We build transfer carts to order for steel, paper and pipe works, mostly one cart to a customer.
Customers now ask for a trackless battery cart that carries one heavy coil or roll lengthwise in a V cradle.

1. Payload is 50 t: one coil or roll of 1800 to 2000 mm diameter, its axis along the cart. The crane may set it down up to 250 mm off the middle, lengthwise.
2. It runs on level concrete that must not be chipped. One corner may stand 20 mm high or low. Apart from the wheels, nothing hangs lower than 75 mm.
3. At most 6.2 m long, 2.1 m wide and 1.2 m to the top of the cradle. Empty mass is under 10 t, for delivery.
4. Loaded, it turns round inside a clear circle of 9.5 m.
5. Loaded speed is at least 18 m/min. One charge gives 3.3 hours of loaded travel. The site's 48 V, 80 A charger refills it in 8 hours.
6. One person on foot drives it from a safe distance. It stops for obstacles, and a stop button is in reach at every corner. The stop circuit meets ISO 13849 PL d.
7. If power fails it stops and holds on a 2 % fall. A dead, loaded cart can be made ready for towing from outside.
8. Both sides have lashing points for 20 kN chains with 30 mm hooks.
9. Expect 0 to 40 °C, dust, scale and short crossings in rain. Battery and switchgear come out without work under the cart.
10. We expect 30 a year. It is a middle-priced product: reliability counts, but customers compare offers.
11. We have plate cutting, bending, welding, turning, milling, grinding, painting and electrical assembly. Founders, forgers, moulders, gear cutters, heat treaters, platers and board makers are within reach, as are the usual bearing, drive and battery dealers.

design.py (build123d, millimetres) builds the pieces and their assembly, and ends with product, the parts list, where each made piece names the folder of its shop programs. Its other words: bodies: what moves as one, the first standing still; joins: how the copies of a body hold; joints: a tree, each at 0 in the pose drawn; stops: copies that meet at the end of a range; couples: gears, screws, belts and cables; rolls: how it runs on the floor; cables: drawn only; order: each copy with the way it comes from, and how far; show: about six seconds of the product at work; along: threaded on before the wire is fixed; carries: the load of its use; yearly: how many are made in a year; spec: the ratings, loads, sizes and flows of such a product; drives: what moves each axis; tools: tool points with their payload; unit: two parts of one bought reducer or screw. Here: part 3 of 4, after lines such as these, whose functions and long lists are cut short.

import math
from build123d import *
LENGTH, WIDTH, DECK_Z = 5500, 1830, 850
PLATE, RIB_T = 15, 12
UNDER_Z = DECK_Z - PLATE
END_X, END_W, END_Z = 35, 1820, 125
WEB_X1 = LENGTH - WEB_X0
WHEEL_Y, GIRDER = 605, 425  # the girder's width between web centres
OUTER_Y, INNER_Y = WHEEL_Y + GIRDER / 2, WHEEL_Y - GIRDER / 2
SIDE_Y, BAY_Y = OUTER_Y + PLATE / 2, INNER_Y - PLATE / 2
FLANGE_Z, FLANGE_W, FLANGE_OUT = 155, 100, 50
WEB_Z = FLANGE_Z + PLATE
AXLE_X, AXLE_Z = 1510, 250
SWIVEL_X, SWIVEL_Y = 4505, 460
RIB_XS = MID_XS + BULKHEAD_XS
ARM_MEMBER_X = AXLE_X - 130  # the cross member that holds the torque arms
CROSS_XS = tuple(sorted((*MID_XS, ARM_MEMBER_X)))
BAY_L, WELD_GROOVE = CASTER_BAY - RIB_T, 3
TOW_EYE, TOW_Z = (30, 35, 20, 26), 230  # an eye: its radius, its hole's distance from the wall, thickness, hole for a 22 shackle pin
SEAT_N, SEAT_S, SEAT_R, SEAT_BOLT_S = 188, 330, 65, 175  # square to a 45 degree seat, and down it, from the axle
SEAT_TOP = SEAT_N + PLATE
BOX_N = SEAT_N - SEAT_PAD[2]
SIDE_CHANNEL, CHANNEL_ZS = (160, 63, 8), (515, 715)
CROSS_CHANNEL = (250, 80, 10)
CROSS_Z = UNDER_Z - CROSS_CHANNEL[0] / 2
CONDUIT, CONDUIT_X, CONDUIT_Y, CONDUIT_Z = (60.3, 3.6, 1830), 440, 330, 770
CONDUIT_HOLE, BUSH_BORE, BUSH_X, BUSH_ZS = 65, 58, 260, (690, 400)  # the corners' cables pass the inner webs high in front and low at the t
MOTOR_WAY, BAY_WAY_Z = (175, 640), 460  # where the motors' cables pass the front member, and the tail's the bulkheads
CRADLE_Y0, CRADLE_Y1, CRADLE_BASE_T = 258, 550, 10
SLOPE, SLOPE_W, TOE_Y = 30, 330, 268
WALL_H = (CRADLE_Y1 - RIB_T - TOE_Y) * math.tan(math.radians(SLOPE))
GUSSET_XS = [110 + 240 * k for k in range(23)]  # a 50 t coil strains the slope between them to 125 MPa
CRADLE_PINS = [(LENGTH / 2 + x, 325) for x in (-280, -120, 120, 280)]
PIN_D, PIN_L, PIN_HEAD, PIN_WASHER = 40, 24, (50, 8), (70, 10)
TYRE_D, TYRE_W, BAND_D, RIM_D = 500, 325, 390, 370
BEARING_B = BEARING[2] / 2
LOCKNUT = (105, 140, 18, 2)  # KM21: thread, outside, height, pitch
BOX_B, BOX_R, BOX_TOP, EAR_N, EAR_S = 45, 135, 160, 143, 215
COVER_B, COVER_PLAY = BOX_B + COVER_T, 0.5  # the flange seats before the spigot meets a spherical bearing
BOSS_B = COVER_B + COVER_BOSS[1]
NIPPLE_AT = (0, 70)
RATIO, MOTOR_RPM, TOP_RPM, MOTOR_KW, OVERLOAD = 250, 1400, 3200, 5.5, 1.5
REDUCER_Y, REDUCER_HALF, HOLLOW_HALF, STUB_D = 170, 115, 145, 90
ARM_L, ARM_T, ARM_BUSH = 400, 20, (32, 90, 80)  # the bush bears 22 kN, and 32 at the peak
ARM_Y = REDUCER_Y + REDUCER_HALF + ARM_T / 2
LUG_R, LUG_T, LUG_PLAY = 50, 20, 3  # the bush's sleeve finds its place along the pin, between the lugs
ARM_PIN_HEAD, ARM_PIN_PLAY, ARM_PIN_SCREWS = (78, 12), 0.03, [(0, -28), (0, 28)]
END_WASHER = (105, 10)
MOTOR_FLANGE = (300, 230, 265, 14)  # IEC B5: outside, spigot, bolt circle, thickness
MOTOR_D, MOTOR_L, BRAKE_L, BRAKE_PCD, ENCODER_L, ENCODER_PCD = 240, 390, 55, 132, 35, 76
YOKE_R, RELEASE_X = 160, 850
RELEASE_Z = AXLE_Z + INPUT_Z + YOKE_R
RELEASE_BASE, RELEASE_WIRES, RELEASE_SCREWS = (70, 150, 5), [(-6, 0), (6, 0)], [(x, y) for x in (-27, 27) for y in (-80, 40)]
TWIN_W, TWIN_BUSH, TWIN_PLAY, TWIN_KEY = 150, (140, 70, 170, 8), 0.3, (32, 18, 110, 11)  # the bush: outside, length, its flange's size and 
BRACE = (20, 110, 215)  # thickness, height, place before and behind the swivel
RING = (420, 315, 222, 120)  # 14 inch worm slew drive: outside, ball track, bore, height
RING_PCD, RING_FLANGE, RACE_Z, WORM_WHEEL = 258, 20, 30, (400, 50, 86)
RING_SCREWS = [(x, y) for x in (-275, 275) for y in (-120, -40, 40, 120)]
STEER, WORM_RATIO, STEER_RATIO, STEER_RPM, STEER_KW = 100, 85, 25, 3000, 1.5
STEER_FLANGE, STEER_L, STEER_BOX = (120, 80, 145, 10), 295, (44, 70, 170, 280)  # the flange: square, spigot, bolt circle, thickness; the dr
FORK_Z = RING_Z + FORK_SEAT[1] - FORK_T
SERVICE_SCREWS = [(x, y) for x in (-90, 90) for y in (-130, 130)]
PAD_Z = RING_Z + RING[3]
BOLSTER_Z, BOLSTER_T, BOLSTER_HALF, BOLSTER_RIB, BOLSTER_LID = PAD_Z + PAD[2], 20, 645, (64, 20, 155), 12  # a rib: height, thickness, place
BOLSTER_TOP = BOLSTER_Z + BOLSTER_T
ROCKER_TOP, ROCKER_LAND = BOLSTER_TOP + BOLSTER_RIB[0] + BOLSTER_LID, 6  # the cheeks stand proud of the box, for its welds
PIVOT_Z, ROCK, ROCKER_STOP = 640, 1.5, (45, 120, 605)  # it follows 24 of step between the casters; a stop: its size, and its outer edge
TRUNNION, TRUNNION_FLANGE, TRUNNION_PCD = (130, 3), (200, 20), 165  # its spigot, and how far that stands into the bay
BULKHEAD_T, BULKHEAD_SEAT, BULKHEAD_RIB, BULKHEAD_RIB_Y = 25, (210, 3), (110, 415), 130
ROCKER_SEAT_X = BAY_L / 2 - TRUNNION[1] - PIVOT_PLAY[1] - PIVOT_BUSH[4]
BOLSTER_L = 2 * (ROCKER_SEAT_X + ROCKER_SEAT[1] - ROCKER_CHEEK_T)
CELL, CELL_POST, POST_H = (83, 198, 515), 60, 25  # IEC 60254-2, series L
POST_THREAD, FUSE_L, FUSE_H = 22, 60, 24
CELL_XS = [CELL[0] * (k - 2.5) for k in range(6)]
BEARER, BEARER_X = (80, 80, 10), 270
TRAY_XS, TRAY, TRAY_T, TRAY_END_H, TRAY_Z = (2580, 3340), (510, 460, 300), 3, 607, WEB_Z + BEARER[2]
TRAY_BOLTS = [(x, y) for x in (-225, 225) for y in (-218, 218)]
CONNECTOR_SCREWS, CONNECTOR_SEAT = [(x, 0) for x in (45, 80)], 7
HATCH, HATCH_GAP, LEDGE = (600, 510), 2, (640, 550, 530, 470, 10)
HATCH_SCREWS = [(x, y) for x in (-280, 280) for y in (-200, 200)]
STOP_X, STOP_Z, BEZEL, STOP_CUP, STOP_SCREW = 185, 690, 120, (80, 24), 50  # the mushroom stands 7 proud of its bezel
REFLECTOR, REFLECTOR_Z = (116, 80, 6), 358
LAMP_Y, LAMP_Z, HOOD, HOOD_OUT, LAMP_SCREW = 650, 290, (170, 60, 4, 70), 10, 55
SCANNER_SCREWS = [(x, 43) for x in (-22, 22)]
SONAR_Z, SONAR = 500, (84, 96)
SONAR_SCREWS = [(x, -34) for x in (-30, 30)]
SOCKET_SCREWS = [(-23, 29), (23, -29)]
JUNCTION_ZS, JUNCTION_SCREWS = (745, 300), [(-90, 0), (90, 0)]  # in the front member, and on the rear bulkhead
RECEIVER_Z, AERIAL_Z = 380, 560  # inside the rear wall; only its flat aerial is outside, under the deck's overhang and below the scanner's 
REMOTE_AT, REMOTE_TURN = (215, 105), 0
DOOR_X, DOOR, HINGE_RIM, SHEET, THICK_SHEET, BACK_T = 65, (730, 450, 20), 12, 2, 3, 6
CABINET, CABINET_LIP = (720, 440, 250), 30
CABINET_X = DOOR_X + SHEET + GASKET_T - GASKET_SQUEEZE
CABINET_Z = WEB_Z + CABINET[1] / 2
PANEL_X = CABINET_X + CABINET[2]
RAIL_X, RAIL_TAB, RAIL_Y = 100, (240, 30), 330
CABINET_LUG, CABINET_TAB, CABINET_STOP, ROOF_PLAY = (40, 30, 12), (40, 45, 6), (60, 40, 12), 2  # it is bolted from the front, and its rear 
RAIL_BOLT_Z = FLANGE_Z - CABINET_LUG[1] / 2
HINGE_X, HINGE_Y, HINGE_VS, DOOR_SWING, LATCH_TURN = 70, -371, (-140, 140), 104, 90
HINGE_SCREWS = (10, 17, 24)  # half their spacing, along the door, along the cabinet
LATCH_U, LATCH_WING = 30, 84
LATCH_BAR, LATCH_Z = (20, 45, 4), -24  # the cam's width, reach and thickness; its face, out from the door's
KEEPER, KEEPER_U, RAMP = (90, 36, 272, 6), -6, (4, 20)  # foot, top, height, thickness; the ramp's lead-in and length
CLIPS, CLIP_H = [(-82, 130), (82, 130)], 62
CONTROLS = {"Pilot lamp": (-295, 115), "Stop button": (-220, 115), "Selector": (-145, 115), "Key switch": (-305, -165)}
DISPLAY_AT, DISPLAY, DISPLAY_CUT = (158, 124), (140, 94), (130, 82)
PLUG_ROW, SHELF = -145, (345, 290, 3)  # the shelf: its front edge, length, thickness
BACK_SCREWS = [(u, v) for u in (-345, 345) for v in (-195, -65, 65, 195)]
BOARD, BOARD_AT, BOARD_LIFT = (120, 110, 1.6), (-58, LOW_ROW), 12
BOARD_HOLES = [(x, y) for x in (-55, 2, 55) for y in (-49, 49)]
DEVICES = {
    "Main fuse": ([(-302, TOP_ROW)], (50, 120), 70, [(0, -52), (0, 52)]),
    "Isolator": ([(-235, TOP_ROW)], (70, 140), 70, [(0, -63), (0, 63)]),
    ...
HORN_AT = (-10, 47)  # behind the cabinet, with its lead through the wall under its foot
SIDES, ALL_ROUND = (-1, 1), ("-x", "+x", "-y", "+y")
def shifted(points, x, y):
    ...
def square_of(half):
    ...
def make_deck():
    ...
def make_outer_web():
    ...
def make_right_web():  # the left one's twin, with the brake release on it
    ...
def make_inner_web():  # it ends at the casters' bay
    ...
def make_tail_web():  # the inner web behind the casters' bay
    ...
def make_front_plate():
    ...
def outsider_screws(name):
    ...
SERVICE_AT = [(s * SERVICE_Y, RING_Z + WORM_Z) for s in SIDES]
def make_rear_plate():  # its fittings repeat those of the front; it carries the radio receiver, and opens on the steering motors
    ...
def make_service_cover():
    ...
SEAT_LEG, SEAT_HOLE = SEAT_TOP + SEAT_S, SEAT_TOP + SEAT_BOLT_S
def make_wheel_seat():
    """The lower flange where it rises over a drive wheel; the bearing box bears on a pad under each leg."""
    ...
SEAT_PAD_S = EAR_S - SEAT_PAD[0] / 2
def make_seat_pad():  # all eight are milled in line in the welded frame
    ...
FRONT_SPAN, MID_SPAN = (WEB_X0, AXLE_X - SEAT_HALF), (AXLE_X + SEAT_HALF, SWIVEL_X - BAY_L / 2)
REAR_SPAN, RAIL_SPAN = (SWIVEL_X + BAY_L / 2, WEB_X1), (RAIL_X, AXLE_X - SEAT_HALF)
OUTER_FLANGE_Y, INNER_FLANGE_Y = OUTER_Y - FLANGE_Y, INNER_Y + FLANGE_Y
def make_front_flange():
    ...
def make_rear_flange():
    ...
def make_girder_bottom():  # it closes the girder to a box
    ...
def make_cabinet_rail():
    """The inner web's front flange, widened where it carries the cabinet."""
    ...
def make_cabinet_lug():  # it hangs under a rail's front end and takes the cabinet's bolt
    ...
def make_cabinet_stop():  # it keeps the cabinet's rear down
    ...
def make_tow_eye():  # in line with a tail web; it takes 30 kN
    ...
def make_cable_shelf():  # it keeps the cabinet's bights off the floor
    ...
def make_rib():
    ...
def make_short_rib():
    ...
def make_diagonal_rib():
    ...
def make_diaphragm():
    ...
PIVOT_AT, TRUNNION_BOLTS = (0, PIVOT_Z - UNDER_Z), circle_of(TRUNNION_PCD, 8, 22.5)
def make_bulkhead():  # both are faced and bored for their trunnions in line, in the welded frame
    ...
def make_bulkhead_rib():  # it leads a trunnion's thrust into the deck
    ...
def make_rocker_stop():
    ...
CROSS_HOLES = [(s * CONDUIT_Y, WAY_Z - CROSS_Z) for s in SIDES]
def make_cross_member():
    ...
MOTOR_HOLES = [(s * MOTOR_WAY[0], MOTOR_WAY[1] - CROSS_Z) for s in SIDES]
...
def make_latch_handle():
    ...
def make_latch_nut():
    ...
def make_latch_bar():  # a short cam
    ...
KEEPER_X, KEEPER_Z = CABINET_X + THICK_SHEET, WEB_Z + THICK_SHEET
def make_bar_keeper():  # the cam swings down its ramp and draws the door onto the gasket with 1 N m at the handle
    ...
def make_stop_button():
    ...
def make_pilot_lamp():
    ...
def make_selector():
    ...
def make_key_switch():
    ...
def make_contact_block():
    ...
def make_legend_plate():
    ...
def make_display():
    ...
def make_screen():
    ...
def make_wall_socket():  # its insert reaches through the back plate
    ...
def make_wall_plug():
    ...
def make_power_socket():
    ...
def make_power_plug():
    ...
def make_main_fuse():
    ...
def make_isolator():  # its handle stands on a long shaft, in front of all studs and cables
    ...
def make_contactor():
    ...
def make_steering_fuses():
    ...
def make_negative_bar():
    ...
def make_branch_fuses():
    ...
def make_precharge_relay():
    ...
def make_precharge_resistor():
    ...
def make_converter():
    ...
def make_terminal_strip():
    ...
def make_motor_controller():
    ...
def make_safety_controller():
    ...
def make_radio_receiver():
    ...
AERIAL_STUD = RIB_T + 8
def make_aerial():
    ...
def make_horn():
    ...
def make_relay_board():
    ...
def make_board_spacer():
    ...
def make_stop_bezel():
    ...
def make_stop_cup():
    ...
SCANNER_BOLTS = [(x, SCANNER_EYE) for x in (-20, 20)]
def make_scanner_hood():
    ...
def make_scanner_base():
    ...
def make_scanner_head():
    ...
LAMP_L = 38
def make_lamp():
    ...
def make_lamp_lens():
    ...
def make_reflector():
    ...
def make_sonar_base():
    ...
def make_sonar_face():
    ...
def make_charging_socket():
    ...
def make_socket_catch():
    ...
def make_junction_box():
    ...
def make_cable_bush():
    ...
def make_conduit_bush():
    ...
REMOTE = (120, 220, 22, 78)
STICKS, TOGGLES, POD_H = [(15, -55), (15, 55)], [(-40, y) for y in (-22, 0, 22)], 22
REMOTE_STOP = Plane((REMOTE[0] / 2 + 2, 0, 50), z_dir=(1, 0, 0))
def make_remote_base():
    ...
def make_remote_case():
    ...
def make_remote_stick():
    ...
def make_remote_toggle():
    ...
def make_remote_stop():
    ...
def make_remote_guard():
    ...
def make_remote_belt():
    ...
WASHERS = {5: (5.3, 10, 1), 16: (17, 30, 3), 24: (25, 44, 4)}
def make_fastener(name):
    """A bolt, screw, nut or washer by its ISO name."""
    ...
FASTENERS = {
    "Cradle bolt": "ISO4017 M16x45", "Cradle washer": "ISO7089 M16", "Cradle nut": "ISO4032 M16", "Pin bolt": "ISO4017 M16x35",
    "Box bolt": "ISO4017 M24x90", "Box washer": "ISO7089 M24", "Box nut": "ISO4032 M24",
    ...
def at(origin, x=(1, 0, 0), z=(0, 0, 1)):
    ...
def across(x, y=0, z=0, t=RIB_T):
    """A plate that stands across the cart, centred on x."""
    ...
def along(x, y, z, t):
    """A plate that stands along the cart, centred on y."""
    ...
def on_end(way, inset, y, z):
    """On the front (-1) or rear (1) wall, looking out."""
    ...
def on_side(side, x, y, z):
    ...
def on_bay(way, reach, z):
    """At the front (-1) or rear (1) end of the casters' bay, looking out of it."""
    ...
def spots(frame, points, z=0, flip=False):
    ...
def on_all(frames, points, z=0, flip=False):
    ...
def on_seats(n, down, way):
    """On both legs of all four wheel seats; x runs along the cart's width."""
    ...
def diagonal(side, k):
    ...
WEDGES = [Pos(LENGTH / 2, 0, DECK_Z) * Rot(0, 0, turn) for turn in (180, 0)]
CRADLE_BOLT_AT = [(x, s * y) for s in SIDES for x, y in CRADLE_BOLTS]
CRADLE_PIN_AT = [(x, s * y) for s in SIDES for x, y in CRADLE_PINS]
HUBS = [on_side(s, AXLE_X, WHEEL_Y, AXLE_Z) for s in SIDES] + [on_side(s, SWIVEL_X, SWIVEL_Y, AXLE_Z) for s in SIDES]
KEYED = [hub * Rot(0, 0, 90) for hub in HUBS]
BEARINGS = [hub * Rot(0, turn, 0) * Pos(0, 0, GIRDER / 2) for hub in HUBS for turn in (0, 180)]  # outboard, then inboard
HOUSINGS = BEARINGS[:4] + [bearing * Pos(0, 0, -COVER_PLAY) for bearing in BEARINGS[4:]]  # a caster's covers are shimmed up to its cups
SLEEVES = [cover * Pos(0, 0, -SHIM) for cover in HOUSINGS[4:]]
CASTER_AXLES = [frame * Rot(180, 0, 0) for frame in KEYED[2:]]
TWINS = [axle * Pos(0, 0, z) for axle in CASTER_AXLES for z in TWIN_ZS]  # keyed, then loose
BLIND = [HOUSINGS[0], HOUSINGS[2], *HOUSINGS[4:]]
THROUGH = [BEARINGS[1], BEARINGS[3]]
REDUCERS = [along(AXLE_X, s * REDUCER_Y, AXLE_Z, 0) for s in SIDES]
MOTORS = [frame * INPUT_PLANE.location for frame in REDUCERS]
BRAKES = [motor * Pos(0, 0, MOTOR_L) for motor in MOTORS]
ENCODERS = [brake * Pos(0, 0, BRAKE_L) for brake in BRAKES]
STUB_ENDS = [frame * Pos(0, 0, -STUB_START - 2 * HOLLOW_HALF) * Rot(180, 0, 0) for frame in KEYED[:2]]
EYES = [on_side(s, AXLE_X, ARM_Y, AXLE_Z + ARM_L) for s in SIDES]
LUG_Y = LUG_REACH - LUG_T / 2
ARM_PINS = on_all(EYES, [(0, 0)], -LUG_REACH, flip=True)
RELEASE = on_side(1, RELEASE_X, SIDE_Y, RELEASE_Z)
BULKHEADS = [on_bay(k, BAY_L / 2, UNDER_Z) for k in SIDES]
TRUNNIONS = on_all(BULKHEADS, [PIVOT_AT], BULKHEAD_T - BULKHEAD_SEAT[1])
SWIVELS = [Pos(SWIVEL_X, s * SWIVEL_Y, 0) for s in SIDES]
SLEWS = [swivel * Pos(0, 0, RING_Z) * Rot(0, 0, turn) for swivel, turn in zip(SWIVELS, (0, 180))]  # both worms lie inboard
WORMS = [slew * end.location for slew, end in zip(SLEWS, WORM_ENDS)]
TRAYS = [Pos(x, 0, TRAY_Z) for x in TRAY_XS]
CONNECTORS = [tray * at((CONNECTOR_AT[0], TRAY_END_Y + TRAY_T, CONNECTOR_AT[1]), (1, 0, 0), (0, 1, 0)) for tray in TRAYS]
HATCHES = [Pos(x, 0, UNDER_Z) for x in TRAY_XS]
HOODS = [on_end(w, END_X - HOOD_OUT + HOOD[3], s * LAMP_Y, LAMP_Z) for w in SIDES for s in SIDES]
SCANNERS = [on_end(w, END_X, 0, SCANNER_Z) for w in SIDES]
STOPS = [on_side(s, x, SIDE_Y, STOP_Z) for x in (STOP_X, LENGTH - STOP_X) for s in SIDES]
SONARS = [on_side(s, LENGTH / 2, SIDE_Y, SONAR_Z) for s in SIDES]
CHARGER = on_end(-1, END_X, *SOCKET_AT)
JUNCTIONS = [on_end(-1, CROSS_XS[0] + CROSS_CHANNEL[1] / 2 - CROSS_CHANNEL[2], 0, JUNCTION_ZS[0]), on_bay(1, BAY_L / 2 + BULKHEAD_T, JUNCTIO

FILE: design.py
SERVICE_COVERS = [on_end(1, END_X, *place) for place in SERVICE_AT]
FACE, PANEL = on_end(-1, DOOR_X, 0, CABINET_Z), on_end(-1, PANEL_X, 0, CABINET_Z)
BACK, LATCH = PANEL * Pos(0, 0, -BACK_T), FACE * Pos(LATCH_U, 0, 0)
RECEIVER, AERIAL = on_end(-1, WEB_X1, 0, RECEIVER_Z), on_end(1, END_X, 0, AERIAL_Z)
ROOF = at((CABINET_X + CABINET[2] / 2, 0, WEB_Z + CABINET[1]), (0, 1, 0), (0, 0, -1))
WALL_PLACES, POWER_PLACES = spots(BACK, WALL_AT, flip=True), spots(BACK, POWER_AT, flip=True)
HINGES = [Pos(HINGE_X, HINGE_Y, CABINET_Z + v) for v in HINGE_VS]
CUP_FLOORS = [stop * Pos(0, 0, -STOP_CUP[1]) for stop in STOPS]
BOARD_PLACE = PANEL * Pos(*BOARD_AT, 0)
LAID_DOWN = Pos(*REMOTE_AT, DECK_Z) * Rot(0, 0, REMOTE_TURN)
CONDUITS = [across(CONDUIT_X, s * CONDUIT_Y, CONDUIT_Z, 0) for s in SIDES]
CROSS_FRAMES = [at((x + CROSS_CHANNEL[1] / 2, 0, CROSS_Z), (0, -1, 0), (-1, 0, 0)) for x in CROSS_XS]

PLACES = {
    "Deck": [Pos(0, 0, UNDER_Z)],
    "Outer web": [along(0, -OUTER_Y, 0, PLATE)], "Right web": [along(0, OUTER_Y, 0, PLATE)],
    **dict.fromkeys(("Inner web", "Tail web"), [along(0, s * INNER_Y, 0, PLATE) for s in SIDES]),
    "Front plate": [across(END_X + RIB_T / 2)],
    "Rear plate": [across(WEB_X1 + RIB_T / 2)],
    "Wheel seat": [at((AXLE_X, s * y, AXLE_Z + SEAT_TOP * 2**0.5), (s * k, 0, -1), (-s * k, 0, -1)) * Pos(SEAT_LEG / 2, 0, 0)
                   for s in SIDES for y, k in ((OUTER_FLANGE_Y, -1), (INNER_FLANGE_Y, 1))],
    "Seat pad": [seat * Rot(0, 0, -90) for seat in on_seats(BOX_N, SEAT_PAD_S, 1)],
    "Front flange": [Pos(sum(FRONT_SPAN) / 2, s * OUTER_FLANGE_Y, FLANGE_Z) for s in SIDES],
    "Cabinet rail": [Pos(sum(RAIL_SPAN) / 2, s * INNER_FLANGE_Y, FLANGE_Z + PLATE * (s < 0)) * Rot(180 * (s < 0), 0, 0) for s in SIDES],
    "Cable shelf": [Pos(SHELF[0] + SHELF[1] / 2, 0, WEB_Z)],
    "Cabinet lug": [across(RAIL_X + CABINET_LUG[2] / 2, s * RAIL_Y, RAIL_BOLT_Z, CABINET_LUG[2]) for s in SIDES],
    "Cabinet stop": [Pos(PANEL_X - CABINET_STOP[0] / 2, s * (BAY_Y - CABINET_STOP[1] / 2), WEB_Z + CABINET[1] + ROOF_PLAY) for s in SIDES],
    "Tow eye": [along(WEB_X1 + RIB_T + TOW_EYE[1], s * INNER_Y, TOW_Z, TOW_EYE[2]) for s in SIDES],
    "Girder bottom": [Pos(sum(MID_SPAN) / 2, s * WHEEL_Y, FLANGE_Z) for s in SIDES],
    "Rear flange": [Pos(sum(REAR_SPAN) / 2, s * y, FLANGE_Z) for s in SIDES for y in (OUTER_FLANGE_Y, INNER_FLANGE_Y)],
    "Rib": [at((x - s * RIB_T / 2, s * SIDE_Y, 0), (0, s, 0), (s, 0, 0)) for s in SIDES for x in RIB_XS],
    "Short rib": [at((AXLE_X - s * RIB_T / 2, s * SIDE_Y, 0), (0, s, 0), (s, 0, 0)) for s in SIDES],
    "Diagonal rib": [diagonal(s, k) for s in SIDES for k in SIDES],
    "Side channel": [on_side(s, SWIVEL_X, SIDE_Y + SIDE_CHANNEL[1], z) * Rot(180, 0, 0) for s in SIDES for z in CHANNEL_ZS],
    "Diaphragm": [across(x, s * WHEEL_Y, UNDER_Z) for s in SIDES for x in RIB_XS],
    "Front member": CROSS_FRAMES[:1], "Cross member": CROSS_FRAMES[1:],
    "Bulkhead": BULKHEADS,
    "Bulkhead rib": [at((SWIVEL_X + k * (BAY_L / 2 + BULKHEAD_T), s * BULKHEAD_RIB_Y + k * RIB_T / 2, UNDER_Z), (k, 0, 0), (0, -k, 0)) for k in SIDES for s in SIDES],
    "Rocker stop": [Pos(SWIVEL_X + k * (BAY_L - ROCKER_STOP[0]) / 2, s * (ROCKER_STOP[2] - ROCKER_STOP[1] / 2), UNDER_Z - PLATE) for s in SIDES for k in SIDES],
    "Bolster": [Pos(SWIVEL_X, 0, BOLSTER_Z)], "Bolster lid": [Pos(SWIVEL_X, 0, ROCKER_TOP - BOLSTER_LID)],
    "Bolster rib": [along(SWIVEL_X, y, BOLSTER_TOP, BOLSTER_RIB[1]) for y in BOLSTER_RIB_YS],
    "Rocker cheek": [on_bay(k, BOLSTER_L / 2, PIVOT_Z) for k in SIDES], "Pivot bush": [on_bay(k, ROCKER_SEAT_X, PIVOT_Z) for k in SIDES],
    "Trunnion": TRUNNIONS, "Trunnion bolt": on_all(TRUNNIONS, TRUNNION_BOLTS, TRUNNION_FLANGE[1]),
    "Caster pad": [swivel * Pos(0, 0, PAD_Z) for swivel in SWIVELS],
    "Conduit": CONDUITS,
    "Conduit bush": on_all(CONDUITS, [(0, 0)], flip=True) + on_all(CONDUITS, [(0, 0)], CONDUIT[2]),
    "Torque lug": [along(AXLE_X, s * ARM_Y + k * LUG_Y, AXLE_Z + ARM_L, LUG_T) for s in SIDES for k in SIDES],
    "Channel stiffener": [along(ARM_MEMBER_X - CROSS_CHANNEL[2] / 2, s * (ARM_Y - LUG_Y), CROSS_Z, RIB_T) for s in SIDES],
    "Battery bearer": [at((x + s * BEARER_X, 0, WEB_Z), (0, s, 0)) for x in TRAY_XS for s in SIDES],
    "Hatch ledge": [hatch * Pos(0, 0, -LEDGE[4]) for hatch in HATCHES],
    "Hatch": [hatch * Rot(0, 0, turn) * Pos(HATCH[0] / 4, 0, 0) for hatch in HATCHES for turn in (180, 0)],
    "Hatch screw": on_all(HATCHES, HATCH_SCREWS, PLATE - 0.04),
    "Lamp hood": HOODS,
    "Lamp plate": [hood * Pos(0, 0, -HOOD[2]) for hood in HOODS],
    "Cradle base": WEDGES,
    "Cradle wall": [w * along(0, CRADLE_Y1 - RIB_T / 2, CRADLE_BASE_T + WALL_H / 2, RIB_T) for w in WEDGES],
    "Cradle slope": [w * Pos(0, TOE_Y, CRADLE_BASE_T) * Rot(SLOPE, 0, 0) * Pos(0, SLOPE_W / 2, 0) for w in WEDGES],
    "Cradle gusset": [w * across(x - LENGTH / 2, TOE_Y, CRADLE_BASE_T) for w in WEDGES for x in GUSSET_XS],
    "Cradle pin": on_all(WEDGES, shifted(CRADLE_PINS, -LENGTH / 2, 0), CRADLE_BASE_T),
    "Cradle bolt": spots(Pos(), CRADLE_BOLT_AT, UNDER_Z, flip=True),
    "Cradle washer": spots(Pos(), CRADLE_BOLT_AT, DECK_Z + CRADLE_BASE_T),
    "Cradle nut": spots(Pos(), CRADLE_BOLT_AT, DECK_Z + CRADLE_BASE_T + WASHERS[16][2]),
    "Pin washer": spots(Pos(), CRADLE_PIN_AT, UNDER_Z, flip=True), "Pin bolt": spots(Pos(), CRADLE_PIN_AT, UNDER_Z - PIN_WASHER[1], flip=True),
    "Wheel centre": KEYED[:2], "Tyre band": HUBS[:2], "Tyre": HUBS[:2], "Wheel key": KEYED[:2], "Drive axle": KEYED[:2],
    "Reducer key": [axle * Rot(0, 0, turn) for axle in KEYED[:2] for turn in (0, 180)],
    "Caster axle": CASTER_AXLES, "Keyed twin": TWINS[::2], "Twin key": TWINS[::2], "Loose twin": TWINS[1::2], "Twin band": TWINS, "Twin tyre": TWINS,
    "Twin bush": [twin * Rot(turn, 0, 0) * Pos(0, 0, TWIN_W / 2) for twin in TWINS[1::2] for turn in (0, 180)],
    "Spacer ring": [BEARINGS[j] for j in (0, 2, 5, 7)], "Hub seal": BEARINGS[:4] + SLEEVES, "Locknut": [b * Pos(0, 0, BEARING_B) for b in BEARINGS],
    "Bearing box": BEARINGS[:4], "Spherical outer": BEARINGS[:4], "Spherical inner": BEARINGS[:4],
    "Bearing sleeve": SLEEVES, "Sleeve shim": on_all(SLEEVES, [(0, 0)], BOX_B), "Taper cup": BEARINGS[4:], "Taper cone": BEARINGS[4:],
    "Blind cover": BLIND, "Through cover": THROUGH, "Shaft seal": THROUGH,
    "Cover bolt": on_all(BEARINGS[:4], COVER_BOLTS, COVER_B),
    "Sleeve bolt": on_all(HOUSINGS[4:], COVER_BOLTS, COVER_B),
    "Grease nipple": [cover * (RIM_PLANE.location if j in (1, 3) else Pos(*NIPPLE_AT, BOSS_B)) for j, cover in enumerate(HOUSINGS)],
    "Box bolt": on_seats(EAR_N, SEAT_BOLT_S, -1), "Box washer": on_seats(SEAT_TOP, SEAT_BOLT_S, 1), "Box nut": on_seats(SEAT_TOP + WASHERS[24][2], SEAT_BOLT_S, 1),
    "Reducer case": REDUCERS, "Reducer output": [r * Rot(0, 0, 90) for r in REDUCERS], "Reducer input": MOTORS,
    "End washer": STUB_ENDS, "End bolt": on_all(STUB_ENDS, [(0, 0)], END_WASHER[1]),
    "Torque arm": [along(AXLE_X, s * ARM_Y, AXLE_Z, ARM_T) for s in SIDES],
    "Arm bolt": on_all([on_side(s, AXLE_X, ARM_Y, AXLE_Z) for s in SIDES], ARM_BOLTS, ARM_T / 2),
    "Arm bush": EYES, "Arm pin": ARM_PINS, "Arm screw": on_all(ARM_PINS, ARM_PIN_SCREWS, ARM_PIN_HEAD[1]),
    "Release base": [RELEASE], "Release lever": [RELEASE],
    "Motor stator": MOTORS, "Motor rotor": MOTORS, "Motor screw": on_all(MOTORS, MOTOR_BOLTS, MOTOR_FLANGE[3]),
    "Brake body": BRAKES, "Brake disc": BRAKES, "Brake screw": on_all(BRAKES, BRAKE_BOLTS, BRAKE_L),
    "Encoder housing": ENCODERS, "Encoder disc": ENCODERS, "Encoder screw": on_all(ENCODERS, ENCODER_BOLTS, 3),
    "Slewing outer": SLEWS, "Slewing inner": SLEWS, "Ring screw": on_all(SLEWS, RING_SCREWS, RING[3] - RING_FLANGE, flip=True),
    "Steering worm": WORMS, "Steering motor": WORMS, "Steering shaft": WORMS, "Steering screw": on_all(WORMS, STEER_BOLTS, STEER_FLANGE[3]),
    "Fork plate": on_all(SWIVELS, [(0, 0)], FORK_Z), "Fork bolt": on_all(SWIVELS, RING_BOLTS, FORK_Z, flip=True),

    "Fork cheek": [swivel * on_side(k, 0, CHEEK_Y, AXLE_Z) for swivel in SWIVELS for k in SIDES],
    "Fork brace": [swivel * across(k * BRACE[2], 0, FORK_Z - BRACE[1] / 2, BRACE[0]) for swivel in SWIVELS for k in SIDES],
    "Tray shell": TRAYS, "Tray bolt": on_all(TRAYS, TRAY_BOLTS, TRAY_T),
    "Tray end": [tray * along(0, s * (TRAY_END_Y + TRAY_T / 2), TRAY_T, TRAY_T) for tray in TRAYS for s in SIDES],
    "Cell": on_all(TRAYS, [(x, s * CELL[1] / 2) for s in SIDES for x in CELL_XS], TRAY_T),
    "Battery fuse": on_all(TRAYS, [(CELL_XS[-1], CELL[1] / 2 - CELL_POST)], TRAY_T + CELL[2] + POST_H),
    "Tray lid": on_all(TRAYS, [(0, 0)], TRAY_T + TRAY_END_H),
    "Battery socket": CONNECTORS, "Battery plug": CONNECTORS, "Connector screw": on_all(CONNECTORS, CONNECTOR_SCREWS, CONNECTOR_SEAT),
    "Cabinet shell": [ROOF],
    "Cabinet floor": [Pos(CABINET_X + CABINET[2] / 2, 0, WEB_Z)],
    "Cabinet tab": [across(RAIL_X - CABINET_TAB[2] / 2, s * RAIL_Y, WEB_Z - CABINET_TAB[1] / 2, CABINET_TAB[2]) for s in SIDES],
    "Front frame": [on_end(-1, CABINET_X + THICK_SHEET, 0, CABINET_Z)], "Rear frame": [PANEL], "Back plate": [BACK],
    "Back screw": spots(BACK, BACK_SCREWS, flip=True),
    "Rail bolt": [on_end(-1, RAIL_X - CABINET_TAB[2], s * RAIL_Y, RAIL_BOLT_Z) for s in SIDES],
    "Door": [across(DOOR_X, 0, CABINET_Z, 0)], "Door gasket": [across(DOOR_X + SHEET, 0, CABINET_Z, 0)],
    "Hinge leaf": HINGES, "Hinge flap": HINGES,
    "Hinge screw": spots(FACE, [(-y, v) for y, v in DOOR_SCREWS], 2.98),
    "Leaf screw": [on_side(-1, HINGE_X + HINGE_SCREWS[2], CABINET[0] / 2 + 4, CABINET_Z + v) for v in HINGE_SCREW_VS],
    "Hinge nut": spots(FACE, [(-y, v) for y, v in DOOR_SCREWS], -SHEET, flip=True),
    "Shell nut": [on_side(1, HINGE_X + HINGE_SCREWS[2], SHEET - CABINET[0] / 2, CABINET_Z + v) for v in HINGE_SCREW_VS],
    "Back nut": spots(PANEL, BACK_SCREWS, THICK_SHEET),
    "Bar keeper": [along(KEEPER_X, -KEEPER_U, KEEPER_Z, KEEPER[3])],
    "Latch housing": [LATCH], "Latch handle": [LATCH], "Latch nut": spots(LATCH, [(0, 0)], -SHEET, flip=True),
    "Latch bar": spots(LATCH, [(0, 0)], LATCH_Z, flip=True),
    "Latch washer": spots(LATCH, [(0, 0)], BAR_Z, flip=True),
    "Latch screw": spots(LATCH, [(0, 0)], BAR_Z - WASHERS[5][2], flip=True),
    "Cable clip": spots(FACE, CLIPS, -SHEET, flip=True), "Clip screw": spots(FACE, CLIPS),
    **{name: spots(FACE, [place]) for name, place in CONTROLS.items()},
    "Stop button": on_all(CUP_FLOORS, [(0, 0)], SHEET) + spots(FACE, [CONTROLS["Stop button"]]),
    "Contact block": on_all(CUP_FLOORS, [(0, 0)], flip=True) + spots(FACE, CONTROLS.values(), -SHEET, flip=True),
    "Legend plate": spots(FACE, shifted(list(CONTROLS.values())[:3], 0, 32)),
    "Display": spots(FACE, [DISPLAY_AT]), "Screen": spots(FACE, [DISPLAY_AT], 3.5),
    **{name: spots(PANEL, device[0]) for name, device in DEVICES.items()},
    "Horn": spots(BACK, [HORN_AT], flip=True), "Radio receiver": [RECEIVER], "Aerial": [AERIAL],
    "Device screw": spots(PANEL, DEVICE_SCREWS, 3) + spots(BACK, HORN_SCREWS, -3, flip=True) + spots(RECEIVER, outsider_screws("Radio receiver"), 3),
    "Wall socket": WALL_PLACES, "Wall plug": WALL_PLACES, "Power socket": POWER_PLACES, "Power plug": POWER_PLACES,
    "Entry screw": spots(BACK, SOCKET_FIXINGS, -4, flip=True),
    "Board spacer": spots(BOARD_PLACE, BOARD_HOLES), "Relay board": [BOARD_PLACE * Pos(0, 0, BOARD_LIFT)],
    "Board screw": spots(BOARD_PLACE, BOARD_HOLES, BOARD_LIFT + BOARD[2]),
    "Stop bezel": STOPS, "Stop cup": CUP_FLOORS,
    "Scanner hood": SCANNERS, "Scanner base": on_all(SCANNERS, [(0, 0)], SHEET),
    "Scanner head": [scanner * at((0, -11, SHEET + 31), (1, 0, 0), (0, 1, 0)) for scanner in SCANNERS],
    "Scanner screw": on_all(SCANNERS, SCANNER_BOLTS, flip=True),
    "Lamp": HOODS, "Lamp lens": on_all(HOODS, [(0, 0)], LAMP_L - 3),
    "Reflector": [on_end(w, END_X, s * LAMP_Y, REFLECTOR_Z + 6) for w in SIDES for s in SIDES]
    + [on_side(s, x, SIDE_Y, REFLECTOR_Z) for x in (STOP_X, LENGTH - STOP_X) for s in SIDES],
    "Sonar base": SONARS, "Sonar face": on_all(SONARS, [(0, 0)], 4),
    "Charging socket": [CHARGER], "Socket catch": [CHARGER * Pos(0, 0, 4)], "Socket screw": spots(CHARGER, SOCKET_SCREWS, 4),
    "Junction box": JUNCTIONS, "Service cover": SERVICE_COVERS,
    "Service screw": on_all(SERVICE_COVERS, SERVICE_SCREWS, THICK_SHEET), "Release screw": spots(RELEASE, RELEASE_SCREWS, RELEASE_BASE[2]),
    "Fitting screw": on_all(STOPS, square_of(STOP_SCREW), SHEET) + on_all(SCANNERS, SCANNER_SCREWS, SHEET) + on_all(SONARS, SONAR_SCREWS, 4),
    "Inside screw": on_all(HOODS, [(s * LAMP_SCREW, 0) for s in SIDES], -HOOD[2], flip=True) + on_all(JUNCTIONS, JUNCTION_SCREWS, 3),
    "Cable bush": [on_side(-s, x, -BAY_Y, z) for x, z in ((BUSH_X, BUSH_ZS[0]), (LENGTH / 2, SONAR_Z), (LENGTH - BUSH_X, BUSH_ZS[1])) for s in SIDES]
    + [on_side(-1, RELEASE_X, -BAY_Y, RELEASE_Z)] + spots(CROSS_FRAMES[0], MOTOR_HOLES, flip=True) + spots(CROSS_FRAMES[5], CROSS_HOLES, flip=True)
    + spots(CROSS_FRAMES[6], CROSS_HOLES[1:], flip=True) + on_all(BULKHEADS, [(0, BAY_WAY_Z - UNDER_Z)], BULKHEAD_T),
    "Remote base": [LAID_DOWN], "Remote case": [LAID_DOWN], "Remote guard": [LAID_DOWN], "Remote belt": [LAID_DOWN],
    "Remote stick": spots(LAID_DOWN, STICKS, REMOTE[3]), "Remote toggle": spots(LAID_DOWN, TOGGLES, REMOTE[3] + POD_H),
    "Remote stop": [LAID_DOWN * REMOTE_STOP.location],
}


def placed(name, piece=None):
    piece = piece or make_fastener(FASTENERS[name])
    return [place * piece for place in PLACES[name]]


if __name__ == "__main__":
    assembly = Compound(children=[
        *placed("Deck", make_deck()),  # Deck
        *placed("Outer web", make_outer_web()),  # Outer web
        *placed("Right web", make_right_web()),  # Right web
        *placed("Inner web", make_inner_web()),  # Inner web
        *placed("Tail web", make_tail_web()),  # Tail web
        *placed("Front plate", make_front_plate()),  # Front plate
        *placed("Rear plate", make_rear_plate()),  # Rear plate
        *placed("Wheel seat", make_wheel_seat()),  # Wheel seat
        *placed("Seat pad", make_seat_pad()),  # Seat pad
        *placed("Front flange", make_front_flange()),  # Front flange
        *placed("Cabinet rail", make_cabinet_rail()),  # Cabinet rail
        *placed("Cabinet lug", make_cabinet_lug()),  # Cabinet lug
        *placed("Cabinet stop", make_cabinet_stop()),  # Cabinet stop
        *placed("Tow eye", make_tow_eye()),  # Tow eye
        *placed("Cable shelf", make_cable_shelf()),  # Cable shelf
        *placed("Girder bottom", make_girder_bottom()),  # Girder bottom
        *placed("Rear flange", make_rear_flange()),  # Rear flange
        *placed("Rib", make_rib()),  # Rib
        *placed("Short rib", make_short_rib()),  # Short rib
        *placed("Diagonal rib", make_diagonal_rib()),  # Diagonal rib
        *placed("Side channel", make_side_channel()),  # Side channel
        *placed("Diaphragm", make_diaphragm()),  # Diaphragm
        *placed("Front member", make_front_member()),  # Front member
        *placed("Cross member", make_cross_member()),  # Cross member
        *placed("Bulkhead", make_bulkhead()),  # Bulkhead
        *placed("Bulkhead rib", make_bulkhead_rib()),  # Bulkhead rib
        *placed("Rocker stop", make_rocker_stop()),  # Rocker stop
        *placed("Bolster rib", make_bolster_rib()),  # Bolster rib
        *placed("Bolster", make_bolster()),  # Bolster
        *placed("Bolster lid", make_bolster_lid()),  # Bolster lid
        *placed("Rocker cheek", make_rocker_cheek()),  # Rocker cheek
        *placed("Pivot bush", make_pivot_bush()),  # Pivot bush
        *placed("Trunnion", make_trunnion()),  # Trunnion
        *placed("Trunnion bolt"),  # Trunnion bolt
        *placed("Caster pad", make_caster_pad()),  # Caster pad
        *placed("Conduit", make_conduit()),  # Conduit
        *placed("Conduit bush", make_conduit_bush()),  # Conduit bush
        *placed("Torque lug", make_torque_lug()),  # Torque lug
        *placed("Channel stiffener", make_channel_stiffener()),  # Channel stiffener
        *placed("Battery bearer", make_battery_bearer()),  # Battery bearer
        *placed("Hatch ledge", make_hatch_ledge()),  # Hatch ledge
        *placed("Hatch", make_hatch()),  # Hatch
        *placed("Hatch screw"),  # Hatch screw
        *placed("Lamp hood", make_lamp_hood()),  # Lamp hood
        *placed("Lamp plate", make_lamp_plate()),  # Lamp plate
        *placed("Cradle base", make_cradle_base()),  # Cradle base
        *placed("Cradle wall", make_cradle_wall()),  # Cradle wall
        *placed("Cradle slope", make_cradle_slope()),  # Cradle slope
        *placed("Cradle gusset", make_cradle_gusset()),  # Cradle gusset
        *placed("Cradle pin", make_cradle_pin()),  # Cradle pin
        *placed("Cradle bolt"),  # Cradle bolt
        *placed("Cradle washer"),  # Cradle washer
        *placed("Cradle nut"),  # Cradle nut
        *placed("Pin washer", make_pin_washer()),  # Pin washer
        *placed("Pin bolt"),  # Pin bolt
        *placed("Wheel centre", make_wheel_centre()),  # Wheel centre
        *placed("Tyre band", make_tyre_band()),  # Tyre band
        *placed("Tyre", make_tyre()),  # Tyre
        *placed("Wheel key", make_wheel_key()),  # Wheel key
        *placed("Drive axle", make_drive_axle()),  # Drive axle
        *placed("Reducer key", make_reducer_key()),  # Reducer key
        *placed("Caster axle", make_caster_axle()),  # Caster axle
        *placed("Keyed twin", make_keyed_twin()),  # Keyed twin
        *placed("Twin key", make_twin_key()),  # Twin key
        *placed("Loose twin", make_loose_twin()),  # Loose twin
        *placed("Twin band", make_twin_band()),  # Twin band
        *placed("Twin tyre", make_twin_tyre()),  # Twin tyre
        *placed("Twin bush", make_twin_bush()),  # Twin bush
        *placed("Spacer ring", make_spacer_ring()),  # Spacer ring
        *placed("Hub seal", make_hub_seal()),  # Hub seal
        *placed("Locknut", make_locknut()),  # Locknut
        *placed("Bearing box", make_bearing_box()),  # Bearing box
        *placed("Spherical outer", make_spherical_outer()),  # Spherical outer
        *placed("Spherical inner", make_spherical_inner()),  # Spherical inner
        *placed("Bearing sleeve", make_bearing_sleeve()),  # Bearing sleeve
        *placed("Sleeve shim", make_sleeve_shim()),  # Sleeve shim
        *placed("Taper cup", make_taper_cup()),  # Taper cup
        *placed("Taper cone", make_taper_cone()),  # Taper cone
        *placed("Blind cover", make_blind_cover()),  # Blind cover
        *placed("Through cover", make_through_cover()),  # Through cover
        *placed("Shaft seal", make_shaft_seal()),  # Shaft seal
        *placed("Cover bolt"),  # Cover bolt
        *placed("Sleeve bolt"),  # Sleeve bolt
        *placed("Grease nipple", make_grease_nipple()),  # Grease nipple
        *placed("Box bolt"),  # Box bolt
        *placed("Box washer"),  # Box washer
        *placed("Box nut"),  # Box nut
        *placed("Reducer case", make_reducer_case()),  # Reducer case
        *placed("Reducer output", make_reducer_output()),  # Reducer output
        *placed("Reducer input", make_reducer_input()),  # Reducer input
        *placed("End washer", make_end_washer()),  # End washer
        *placed("End bolt"),  # End bolt
        *placed("Torque arm", make_torque_arm()),  # Torque arm
        *placed("Arm bolt"),  # Arm bolt
        *placed("Arm bush", make_arm_bush()),  # Arm bush
        *placed("Arm pin", make_arm_pin()),  # Arm pin
        *placed("Arm screw"),  # Arm screw
        *placed("Release base", make_release_base()),  # Release base
        *placed("Release lever", make_release_lever()),  # Release lever
        *placed("Release screw"),  # Release screw
        *placed("Motor stator", make_motor_stator()),  # Motor stator
        *placed("Motor rotor", make_motor_rotor()),  # Motor rotor
        *placed("Motor screw"),  # Motor screw
        *placed("Brake body", make_brake_body()),  # Brake body
        *placed("Brake disc", make_brake_disc()),  # Brake disc
        *placed("Brake screw"),  # Brake screw
        *placed("Encoder housing", make_encoder_housing()),  # Encoder housing
        *placed("Encoder disc", make_encoder_disc()),  # Encoder disc
        *placed("Encoder screw"),  # Encoder screw
        *placed("Slewing outer", make_slewing_outer()),  # Slewing outer
        *placed("Slewing inner", make_slewing_inner()),  # Slewing inner
        *placed("Ring screw"),  # Ring screw
        *placed("Steering worm", make_steering_worm()),  # Steering worm
        *placed("Steering motor", make_steering_motor()),  # Steering motor
        *placed("Steering shaft", make_steering_shaft()),  # Steering shaft
        *placed("Steering screw"),  # Steering screw
        *placed("Fork plate", make_fork_plate()),  # Fork plate
        *placed("Fork bolt"),  # Fork bolt
        *placed("Fork cheek", make_fork_cheek()),  # Fork cheek
        *placed("Fork brace", make_fork_brace()),  # Fork brace
        *placed("Tray shell", make_tray_shell()),  # Tray shell
        *placed("Tray bolt"),  # Tray bolt
        *placed("Tray end", make_tray_end()),  # Tray end
        *placed("Cell", make_cell()),  # Cell
        *placed("Battery fuse", make_battery_fuse()),  # Battery fuse
        *placed("Tray lid", make_tray_lid()),  # Tray lid
        *placed("Battery socket", make_battery_socket()),  # Battery socket
        *placed("Battery plug", make_battery_plug()),  # Battery plug
        *placed("Connector screw"),  # Connector screw
        *placed("Cabinet shell", make_cabinet_shell()),  # Cabinet shell
        *placed("Cabinet floor", make_cabinet_floor()),  # Cabinet floor
        *placed("Cabinet tab", make_cabinet_tab()),  # Cabinet tab
        *placed("Front frame", make_front_frame()),  # Front frame
        *placed("Rear frame", make_rear_frame()),  # Rear frame
        *placed("Back plate", make_back_plate()),  # Back plate
        *placed("Back screw"),  # Back screw
        *placed("Rail bolt"),  # Rail bolt
        *placed("Door", make_door()),  # Door
        *placed("Door gasket", make_door_gasket()),  # Door gasket
        *placed("Hinge leaf", make_hinge_leaf()),  # Hinge leaf
        *placed("Hinge flap", make_hinge_flap()),  # Hinge flap
        *placed("Hinge screw"),  # Hinge screw
        *placed("Leaf screw"),  # Leaf screw
        *placed("Hinge nut"),  # Hinge nut
        *placed("Shell nut"),  # Shell nut
        *placed("Back nut"),  # Back nut
        *placed("Bar keeper", make_bar_keeper()),  # Bar keeper
        *placed("Latch housing", make_latch_housing()),  # Latch housing
        *placed("Latch handle", make_latch_handle()),  # Latch handle
        *placed("Latch nut", make_latch_nut()),  # Latch nut
        *placed("Latch bar", make_latch_bar()),  # Latch bar
        *placed("Latch washer"),  # Latch washer
        *placed("Latch screw"),  # Latch screw
        *placed("Cable clip", make_cable_clip()),  # Cable clip
        *placed("Clip screw"),  # Clip screw
        *placed("Pilot lamp", make_pilot_lamp()),  # Pilot lamp
        *placed("Stop button", make_stop_button()),  # Stop button
        *placed("Selector", make_selector()),  # Selector
        *placed("Key switch", make_key_switch()),  # Key switch
        *placed("Contact block", make_contact_block()),  # Contact block
        *placed("Legend plate", make_legend_plate()),  # Legend plate
        *placed("Display", make_display()),  # Display
        *placed("Screen", make_screen()),  # Screen
        *placed("Main fuse", make_main_fuse()),  # Main fuse
        *placed("Isolator", make_isolator()),  # Isolator
        *placed("Contactor", make_contactor()),  # Contactor
        *placed("Steering fuses", make_steering_fuses()),  # Steering fuses
        *placed("Branch fuses", make_branch_fuses()),  # Branch fuses
        *placed("Precharge relay", make_precharge_relay()),  # Precharge relay
        *placed("Precharge resistor", make_precharge_resistor()),  # Precharge resistor
        *placed("Safety controller", make_safety_controller()),  # Safety controller
        *placed("Negative bar", make_negative_bar()),  # Negative bar
        *placed("Converter", make_converter()),  # Converter
        *placed("Terminal strip", make_terminal_strip()),  # Terminal strip
        *placed("Motor controller", make_motor_controller()),  # Motor controller
        *placed("Radio receiver", make_radio_receiver()),  # Radio receiver
        *placed("Aerial", make_aerial()),  # Aerial
        *placed("Horn", make_horn()),  # Horn
        *placed("Device screw"),  # Device screw
        *placed("Wall socket", make_wall_socket()),  # Wall socket
        *placed("Wall plug", make_wall_plug()),  # Wall plug
        *placed("Power socket", make_power_socket()),  # Power socket
        *placed("Power plug", make_power_plug()),  # Power plug
        *placed("Entry screw"),  # Entry screw
        *placed("Board spacer", make_board_spacer()),  # Board spacer
        *placed("Relay board", make_relay_board()),  # Relay board
        *placed("Board screw"),  # Board screw
        *placed("Stop bezel", make_stop_bezel()),  # Stop bezel
        *placed("Stop cup", make_stop_cup()),  # Stop cup
        *placed("Scanner hood", make_scanner_hood()),  # Scanner hood
        *placed("Scanner base", make_scanner_base()),  # Scanner base
        *placed("Scanner head", make_scanner_head()),  # Scanner head
        *placed("Scanner screw"),  # Scanner screw
        *placed("Lamp", make_lamp()),  # Lamp
        *placed("Lamp lens", make_lamp_lens()),  # Lamp lens
        *placed("Reflector", make_reflector()),  # Reflector
        *placed("Sonar base", make_sonar_base()),  # Sonar base
        *placed("Sonar face", make_sonar_face()),  # Sonar face
        *placed("Charging socket", make_charging_socket()),  # Charging socket
        *placed("Socket catch", make_socket_catch()),  # Socket catch
        *placed("Socket screw"),  # Socket screw
        *placed("Junction box", make_junction_box()),  # Junction box
        *placed("Service cover", make_service_cover()),  # Service cover
        *placed("Service screw"),  # Service screw
        *placed("Fitting screw"),  # Fitting screw
        *placed("Inside screw"),  # Inside screw
        *placed("Cable bush", make_cable_bush()),  # Cable bush
        *placed("Remote base", make_remote_base()),  # Remote base
        *placed("Remote case", make_remote_case()),  # Remote case
        *placed("Remote guard", make_remote_guard()),  # Remote guard
        *placed("Remote belt", make_remote_belt()),  # Remote belt
        *placed("Remote stick", make_remote_stick()),  # Remote stick
        *placed("Remote toggle", make_remote_toggle()),  # Remote toggle
        *placed("Remote stop", make_remote_stop()),  # Remote stop
    ])


# ------------------------------------------------------------------ what the pieces are
YELLOW, CHARCOAL, SLATE, BLUE = "#f5b000 paint", "#2c2c30 paint", "#3a404b paint", "#2f6fb5 paint"
MILD, SHEET_STEEL = "mild steel S235", "steel DC01"
SKIN = ["Deck", "Outer web", "Right web", "Front plate", "Rear plate", "Wheel seat", "Front flange", "Girder bottom", "Rear flange", "Rib", "Short rib", "Diagonal rib",
        "Side channel", "Hatch ledge", "Lamp hood", "Lamp plate", "Tow eye"]
UNDERSIDE = ["Inner web", "Tail web", "Cabinet rail", "Cable shelf", "Diaphragm", "Front member", "Cross member", "Bulkhead rib", "Rocker stop", "Conduit",
             "Torque lug", "Channel stiffener", "Battery bearer", "Seat pad", "Cabinet lug", "Cabinet stop"]
ROCKER = ["Bolster", "Bolster rib", "Rocker cheek", "Bolster lid", "Caster pad"]
CRADLE = ["Cradle base", "Cradle wall", "Cradle slope", "Cradle gusset", "Cradle pin"]
FORK = ["Fork plate", "Fork cheek", "Fork brace"]


def made(names, material, finish):
    return {name: {"folder": name.lower().replace(" ", "_"), "material": material, "finish": finish} for name in names}


def bought(name, finish, grams, material="steel", threads=()):
    return {"bought": name, "finish": finish, "material": material, "grams": grams, **({"threads": list(threads)} if threads else {})}


def tapped(d, pitch, points, z0, z1, male=False, plane=Plane.XY):
    return [{"male": male, "d": d, "pitch": pitch, "from": list(plane.from_local_coords((x, y, z0))), "to": list(plane.from_local_coords((x, y, z1)))}
            for x, y in points]


CENTRE = [(0, 0)]
BARREL, COLLAR = tapped(22, 1.5, CENTRE, 0, -14, True), tapped(22, 1.5, CENTRE, 0, 14)
TYRE = f"press-on tyre 500/{TYRE_W}-370, polyurethane 95 Shore A on a steel band, 195 kN"
TWIN_TYRE = f"press-on tyre 500/{TWIN_W}-370, polyurethane 95 Shore A on a steel band, 90 kN"
REDUCER = f"four-stage helical-bevel reducer {RATIO}:1, hollow shaft {STUB_D}, 9000 N m, 14000 at starts and stops"
MOTOR = f"separately excited DC traction motor 48 V {MOTOR_KW} kW from {MOTOR_RPM} to {TOP_RPM} rpm, flange B5 300"
RELEASE_UNIT = "hand lever for two Bowden cables, 6:1, without a catch, with a padlock eye and an 8 hole in its grip for a pull line"
BRAKE, ENCODER = "spring-applied brake, size 12, 24 V 40 W, set to 18 N m, with varistor and a hand release for a Bowden cable", "hollow-shaft incremental encoder 1024 lines 24 V"
SPHERICAL, TAPER = "spherical roller bearing 23122, 110 x 180 x 56", "tapered roller bearing 33122, 110 x 180 x 56"
SLEWING = f"slew drive 14 inch: worm gearbox {WORM_RATIO}:1 on a four-point ball race, self-locking, 8000 N m, axial 555 kN, with a hexagon on its worm"
STEERING = f"brushless servo motor 48 V {STEER_KW} kW {STEER_RPM} rpm, with a {STEER_RATIO}:1 gearhead, its driver, a multi-turn absolute encoder and a second shaft end"
CONNECTOR_UNIT = "battery connector 48 V 500 A for 120 mm2, socket and plug, finger-safe"
WALL_UNIT = "heavy-duty modular connector 16B, IP65, coded, with lever, hood and modules for its cables, to 2 x 200 A"
POWER_UNIT = "single-pole panel connector 500 A for 120 mm2, IP67, coded, locking and finger-safe"
HINGE, SCREEN = "cabinet hinge, screw-on", "vehicle controller with 4.3 inch display and CAN bus, 24 V 5 W"
SCANNER, LAMP = "laser obstacle scanner 24 V 3 W, 0.3 to 3 m, two stop outputs", "LED lamp 24 V 9 W, IP67"
SONAR_UNIT, SOCKET_UNIT = "ultrasonic obstacle sensor 24 V 1 W", "charging socket 48 V 120 A, two shrouded poles and two pilot contacts"
REMOTE_UNIT = "belly-box radio remote with two sticks, stop button, reset and its own battery"
PIECES = {
    **made([*SKIN, *CRADLE, "Hatch", "Service cover"], MILD, YELLOW),
    **made(UNDERSIDE, MILD, CHARCOAL),
    **made([*FORK, *ROCKER, "Bulkhead", "Torque arm"], "structural steel S355", CHARCOAL),
    **made(["Bearing box"], "cast steel", CHARCOAL),
    **made(["Wheel centre", "Keyed twin", "Loose twin"], "cast steel", "#8a7a30 paint"),
    **made(["Drive axle", "Caster axle", "Arm pin", "Trunnion"], "alloy steel 42CrMo4", "steel"),
    **made(["Spacer ring", "End washer"], "steel C45", "blackened steel"),
    **made(["Bearing sleeve", "Blind cover", "Through cover"], "steel C45", CHARCOAL),
    **made(["Tray shell", "Tray end"], MILD, "black paint"),
    **made(["Cabinet shell", "Cabinet floor", "Front frame", "Rear frame", "Door"], SHEET_STEEL, SLATE),
    **made(["Back plate", "Latch bar", "Pin washer"], MILD, "zinc steel"),
    **made(["Sleeve shim"], SHEET_STEEL, "zinc steel"),
    **made(["Bar keeper", "Cabinet tab"], MILD, SLATE),
    **made(["Stop bezel", "Stop cup", "Scanner hood"], SHEET_STEEL, BLUE),
    **made(["Tray lid"], "PP", "grey plastic"),
    **made(["Relay board"], "FR4", "green"),
    **{name: {"bought": standard, "finish": "zinc steel"} for name, standard in FASTENERS.items()},
    "Cover bolt": {"bought": FASTENERS["Cover bolt"], "finish": "blackened steel"},
    **{name: {"bought": FASTENERS[name], "finish": YELLOW} for name in ("Cradle bolt", "Cradle washer", "Cradle nut", "Box washer", "Box nut")},  # painted over
    "Tyre": bought(TYRE, "#a39648 plastic", 29000, "polyurethane"),
    "Tyre band": bought(TYRE, "#8a7a30 paint", 30500),
    "Wheel key": bought("parallel key DIN 6885 A 32 x 18 x 200", "steel", 870),
    "Twin tyre": bought(TWIN_TYRE, "#a39648 plastic", 13000, "polyurethane"), "Twin band": bought(TWIN_TYRE, "#8a7a30 paint", 14000),
    "Twin bush": bought("self-lubricating flanged bronze bush 120 x 140 x 70", "bronze", 2800, "bronze"),
    "Pivot bush": bought("self-lubricating flanged bronze bush 100 x 115 x 44", "bronze", 1200, "bronze"),
    "Twin key": bought("parallel key DIN 6885 A 32 x 18 x 110", "steel", 470),
    "Reducer key": bought("parallel key DIN 6885 A 25 x 14 x 250", "steel", 670),
    "Spherical outer": bought(SPHERICAL, "steel", 1900), "Spherical inner": bought(SPHERICAL, "steel", 3850),
    "Taper cup": bought(TAPER, "steel", 1900), "Taper cone": bought(TAPER, "steel", 3600),
    "Hub seal": bought("shaft seal DIN 3760 130 x 160 x 12 NBR", "black rubber", 140, "rubber NBR"),
    "Shaft seal": bought("shaft seal DIN 3760 100 x 130 x 12 NBR", "black rubber", 110, "rubber NBR"),
    "Locknut": bought("self-locking bearing nut KM21, M105 x 2", "steel", 840, threads=tapped(LOCKNUT[0], LOCKNUT[3], CENTRE, 0, LOCKNUT[2])),
    "Grease nipple": bought("grease nipple DIN 71412 A M8 x 1", "zinc steel", 5, threads=tapped(8, 1, CENTRE, 0, -6, True)),
    "Reducer case": bought(REDUCER, "#4d6a86 paint", 168000, "cast iron",
                           tapped(16, 2, ARM_BOLTS, REDUCER_HALF, REDUCER_HALF - 26) + tapped(16, 2, ARM_BOLTS, -REDUCER_HALF, 26 - REDUCER_HALF)
                           + tapped(12, 1.75, MOTOR_BOLTS, 0, -MOTOR_FLANGE[3] - 4, plane=INPUT_PLANE)),
    "Reducer output": bought(REDUCER, "steel", 80000), "Reducer input": bought(REDUCER, "steel", 3200),
    "Motor stator": bought(MOTOR, "black paint", 52000, threads=tapped(6, 1, BRAKE_BOLTS, MOTOR_L, MOTOR_L - 16)),
    "Motor rotor": bought(MOTOR, "copper", 36000),
    "Brake body": bought(BRAKE, "zinc steel", 5000, threads=tapped(4, 0.7, ENCODER_BOLTS, BRAKE_L, BRAKE_L - 12)),
    "Brake disc": bought(BRAKE, "aluminium", 350, "aluminium"),
    "Encoder housing": bought(ENCODER, "aluminium", 200, "aluminium"), "Encoder disc": bought(ENCODER, "steel", 70),
    "Arm bush": bought("rubber-metal bush 32 H7 x 90 x 80, bonded between steel sleeves", "blackened steel", 1700),
    "Release base": bought(RELEASE_UNIT, "zinc steel", 550), "Release lever": bought(RELEASE_UNIT, "#d8232a paint", 600),
    "Slewing outer": bought(SLEWING, "black paint", 52000, "ductile iron", [hole for end in WORM_ENDS for hole in tapped(8, 1.25, STEER_BOLTS, 0, -16, plane=end)]),
    "Slewing inner": bought(SLEWING, "blackened steel", 42000, threads=tapped(16, 2, RING_BOLTS, 0, 36)),
    "Steering worm": bought(SLEWING, "steel", 3600),
    "Steering motor": bought(STEERING, "black paint", 13500), "Steering shaft": bought(STEERING, "steel", 750),
    "Cell": bought("lead-acid traction cell 2 V 460 Ah, maintenance-free", "#3f9a4a plastic", 26500, "PP",
                   tapped(10, 1.5, [(0, s * CELL_POST) for s in SIDES], CELL[2] + POST_H, CELL[2] + POST_H - POST_THREAD)),
    "Battery fuse": bought("battery post fuse 630 A 80 V with its M10 bolt", "#c0281e plastic", 190, "PA6-GF30", tapped(10, 1.5, CENTRE, 0, 4 - POST_THREAD, True)),
    "Battery socket": bought(CONNECTOR_UNIT, "#2f55b5 plastic", 450, "PC"), "Battery plug": bought(CONNECTOR_UNIT, "#2f55b5 plastic", 470, "PC"),
    "Door gasket": bought("self-adhesive hollow D seal 10 x 7, EPDM sponge, 30 N a metre at 2 mm, joined to a frame", "black rubber", 35, "foam"),
    "Cable clip": bought("screw-on cable guide ring 26, on a post", "black plastic", 9, "PA6", tapped(4, 0.7, CENTRE, 0, 10)),
    "Hinge leaf": bought(HINGE, "black paint", 35, "zinc"), "Hinge flap": bought(HINGE, "black paint", 20, "zinc"),
    "Latch housing": bought("quarter-turn latch housing for a 22 hole", "chrome", 70, "zinc", tapped(22, 1.5, CENTRE, 0, LATCH_Z + 0.2, True)),
    "Latch handle": bought("wing handle for a cabinet latch, 8 square", "chrome", 70, "zinc", tapped(5, 0.8, CENTRE, BAR_Z + 0.2, LATCH_Z + 10)),
    "Latch nut": bought("panel nut M22 x 1.5", "zinc steel", 8, threads=tapped(22, 1.5, CENTRE, 0, 4)),

    "Stop button": bought("emergency stop mushroom head 40, twist release, for a 22 hole", "#d8232a plastic", 45, "PA6", BARREL),
    "Pilot lamp": bought("pilot lamp 24 V 0.5 W, green, for a 22 hole", "#1f8a68 plastic", 20, "PC", BARREL),
    "Selector": bought("two-position selector switch head, for a 22 hole", "black plastic", 30, "PA6", BARREL),
    "Key switch": bought("key switch head, for a 22 hole", "chrome", 60, "zinc", BARREL),
    "Contact block": bought("mounting collar with two-pole contact block 24 V 10 A", "dark grey plastic", 40, "PA6", COLLAR),
    "Legend plate": bought("self-adhesive legend plate 28 x 18", "black plastic", 1, "ABS"),
    "Display": bought(SCREEN, "#24262c plastic", 280, "ABS"), "Screen": bought(SCREEN, "#4a4e58 plastic", 15, "PC"),
    "Main fuse": bought("fuse ANL 355 A 80 V in its holder", "black plastic", 220, "PA6-GF30"),
    "Isolator": bought("battery isolator switch 48 V 500 A, with shrouded studs and an extended handle", "#c0281e plastic", 620, "PA6-GF30"),
    "Contactor": bought("main contactor 48 V 500 A with a mirror contact, coil 24 V 12 W", "dark grey plastic", 900, "PA6-GF30"),
    "Steering fuses": bought("covered fuse block 80 V, 2 x 50 A and 5 A, with return and bus terminals", "black plastic", 280, "PA6-GF30"),
    "Branch fuses": bought("covered fuse block 80 V, 100 A, 20 A and 5 A", "black plastic", 240, "PA6-GF30"),
    "Precharge relay": bought("force-guided relay 80 V DC 10 A, two contacts in series and a mirror contact, coil 24 V 2 W", "dark grey plastic", 180, "PA6-GF30"),
    "Precharge resistor": bought("resistor 15 ohm 100 W, aluminium-clad", "aluminium", 120, "aluminium"),
    "Safety controller": bought("two-channel safety controller 24 V 7 W, ISO 13849 PL e, force-guided outputs 6 A", "#e8c21a plastic", 520, "PC"),
    "Negative bar": bought("insulated stud busbar 500 A", "black plastic", 380, "PA6-GF30"),
    "Converter": bought("DC-DC converter 48 V to 24 V 480 W, limited at 24 A", "aluminium", 900, "aluminium"),
    "Terminal strip": bought("plug-in terminal strip, 18 multi-pole sockets, 24 V 16 A", "grey plastic", 320, "PA6"),
    "Motor controller": bought("four-quadrant DC motor controller 48 V 300 A, with field and brake outputs, 24 V logic and a 200 A fuse", "black paint", 1900, "aluminium"),
    "Radio receiver": bought("radio remote receiver 24 V 5 W, IP65, CAN bus and two stop contacts", "#e07820 plastic", 600, "ABS"),
    "Horn": bought("travel alarm horn 24 V 6 W, 85 dB", "black plastic", 300, "ABS"),
    "Aerial": bought("flat stud-mount aerial, IK10, with its lead", "black plastic", 90, "PC", tapped(12, 1.75, CENTRE, 0, -AERIAL_STUD, True)),
    "Wall socket": bought(WALL_UNIT, "grey paint", 330, "aluminium"), "Wall plug": bought(WALL_UNIT, "grey paint", 420, "aluminium"),
    "Power socket": bought(POWER_UNIT, "black plastic", 130, "PA6-GF30"), "Power plug": bought(POWER_UNIT, "#e07820 plastic", 210, "PA6-GF30"),
    "Board spacer": bought("hexagon spacer M3 x 12, male and female", "brass", 2, "brass",
                           tapped(3, 0.5, CENTRE, 0, 1 - BACK_T, True) + tapped(3, 0.5, CENTRE, BOARD_LIFT, BOARD_LIFT - 7)),
    "Scanner base": bought(SCANNER, "#2b7fae paint", 180, "aluminium", tapped(4, 0.7, SCANNER_BOLTS, 0, 9)),
    "Scanner head": bought(SCANNER, "black plastic", 70, "PC"),
    "Lamp": bought(LAMP, "black paint", 330, "aluminium", tapped(5, 0.8, [(s * LAMP_SCREW, 0) for s in SIDES], 0, 12)),
    "Lamp lens": bought(LAMP, "#55524a plastic", 18, "PC"),
    "Reflector": bought("self-adhesive amber reflector 116 x 80", "#d0620e plastic", 55, "acrylic"),
    "Sonar base": bought(SONAR_UNIT, "#2f8fd0 plastic", 40, "ABS"), "Sonar face": bought(SONAR_UNIT, "black plastic", 60, "ABS"),
    "Charging socket": bought(SOCKET_UNIT, "black plastic", 160, "PC"), "Socket catch": bought(SOCKET_UNIT, "#2f55b5 plastic", 5, "PC"),
    "Junction box": bought("junction box with terminals and eight glands, IP65", "grey plastic", 520, "PC"),
    "Cable bush": bought("rubber cable bush for a 65 hole", "black rubber", 20, "rubber EPDM"),
    "Conduit bush": bought("rubber end bush for 2 inch conduit", "black rubber", 15, "rubber EPDM"),
    "Remote base": bought(REMOTE_UNIT, "black plastic", 450, "PA6"), "Remote case": bought(REMOTE_UNIT, "#f08a3c plastic", 1100, "PA6"),
    "Remote stick": bought(REMOTE_UNIT, "black plastic", 90, "PA6"), "Remote guard": bought(REMOTE_UNIT, "chrome", 110),
    "Remote belt": bought(REMOTE_UNIT, "black plastic", 60, "PA6"), "Remote toggle": bought(REMOTE_UNIT, "black plastic", 6, "PA6"),
    "Remote stop": bought(REMOTE_UNIT, "#d8232a plastic", 25, "PA6"),
}


def every(*names):
    return [f"{name}-{k + 1}" for name in names for k in range(len(PLACES[name]))]


def share(k, count, *names):
    """The k-th of count equal shares of each piece's copies."""
    return [copy for name in names for size in [len(PLACES[name]) // count] for copy in every(name)[k * size:(k + 1) * size]]


def pairs(kind, these, those):
    """Joins each of these to its share of those."""
    return [[a, those[k * len(those) // len(these)], kind] for k, a in enumerate(these)]


# ------------------------------------------------------------------ bodies and joints
HANDS = ("left", "right")
BODIES = {"frame": ["Deck-1"], "rocker": every(*ROCKER, "Pivot bush", "Slewing outer", "Ring screw", "Steering motor", "Steering screw"), "brake release": ["Release lever-1"]}
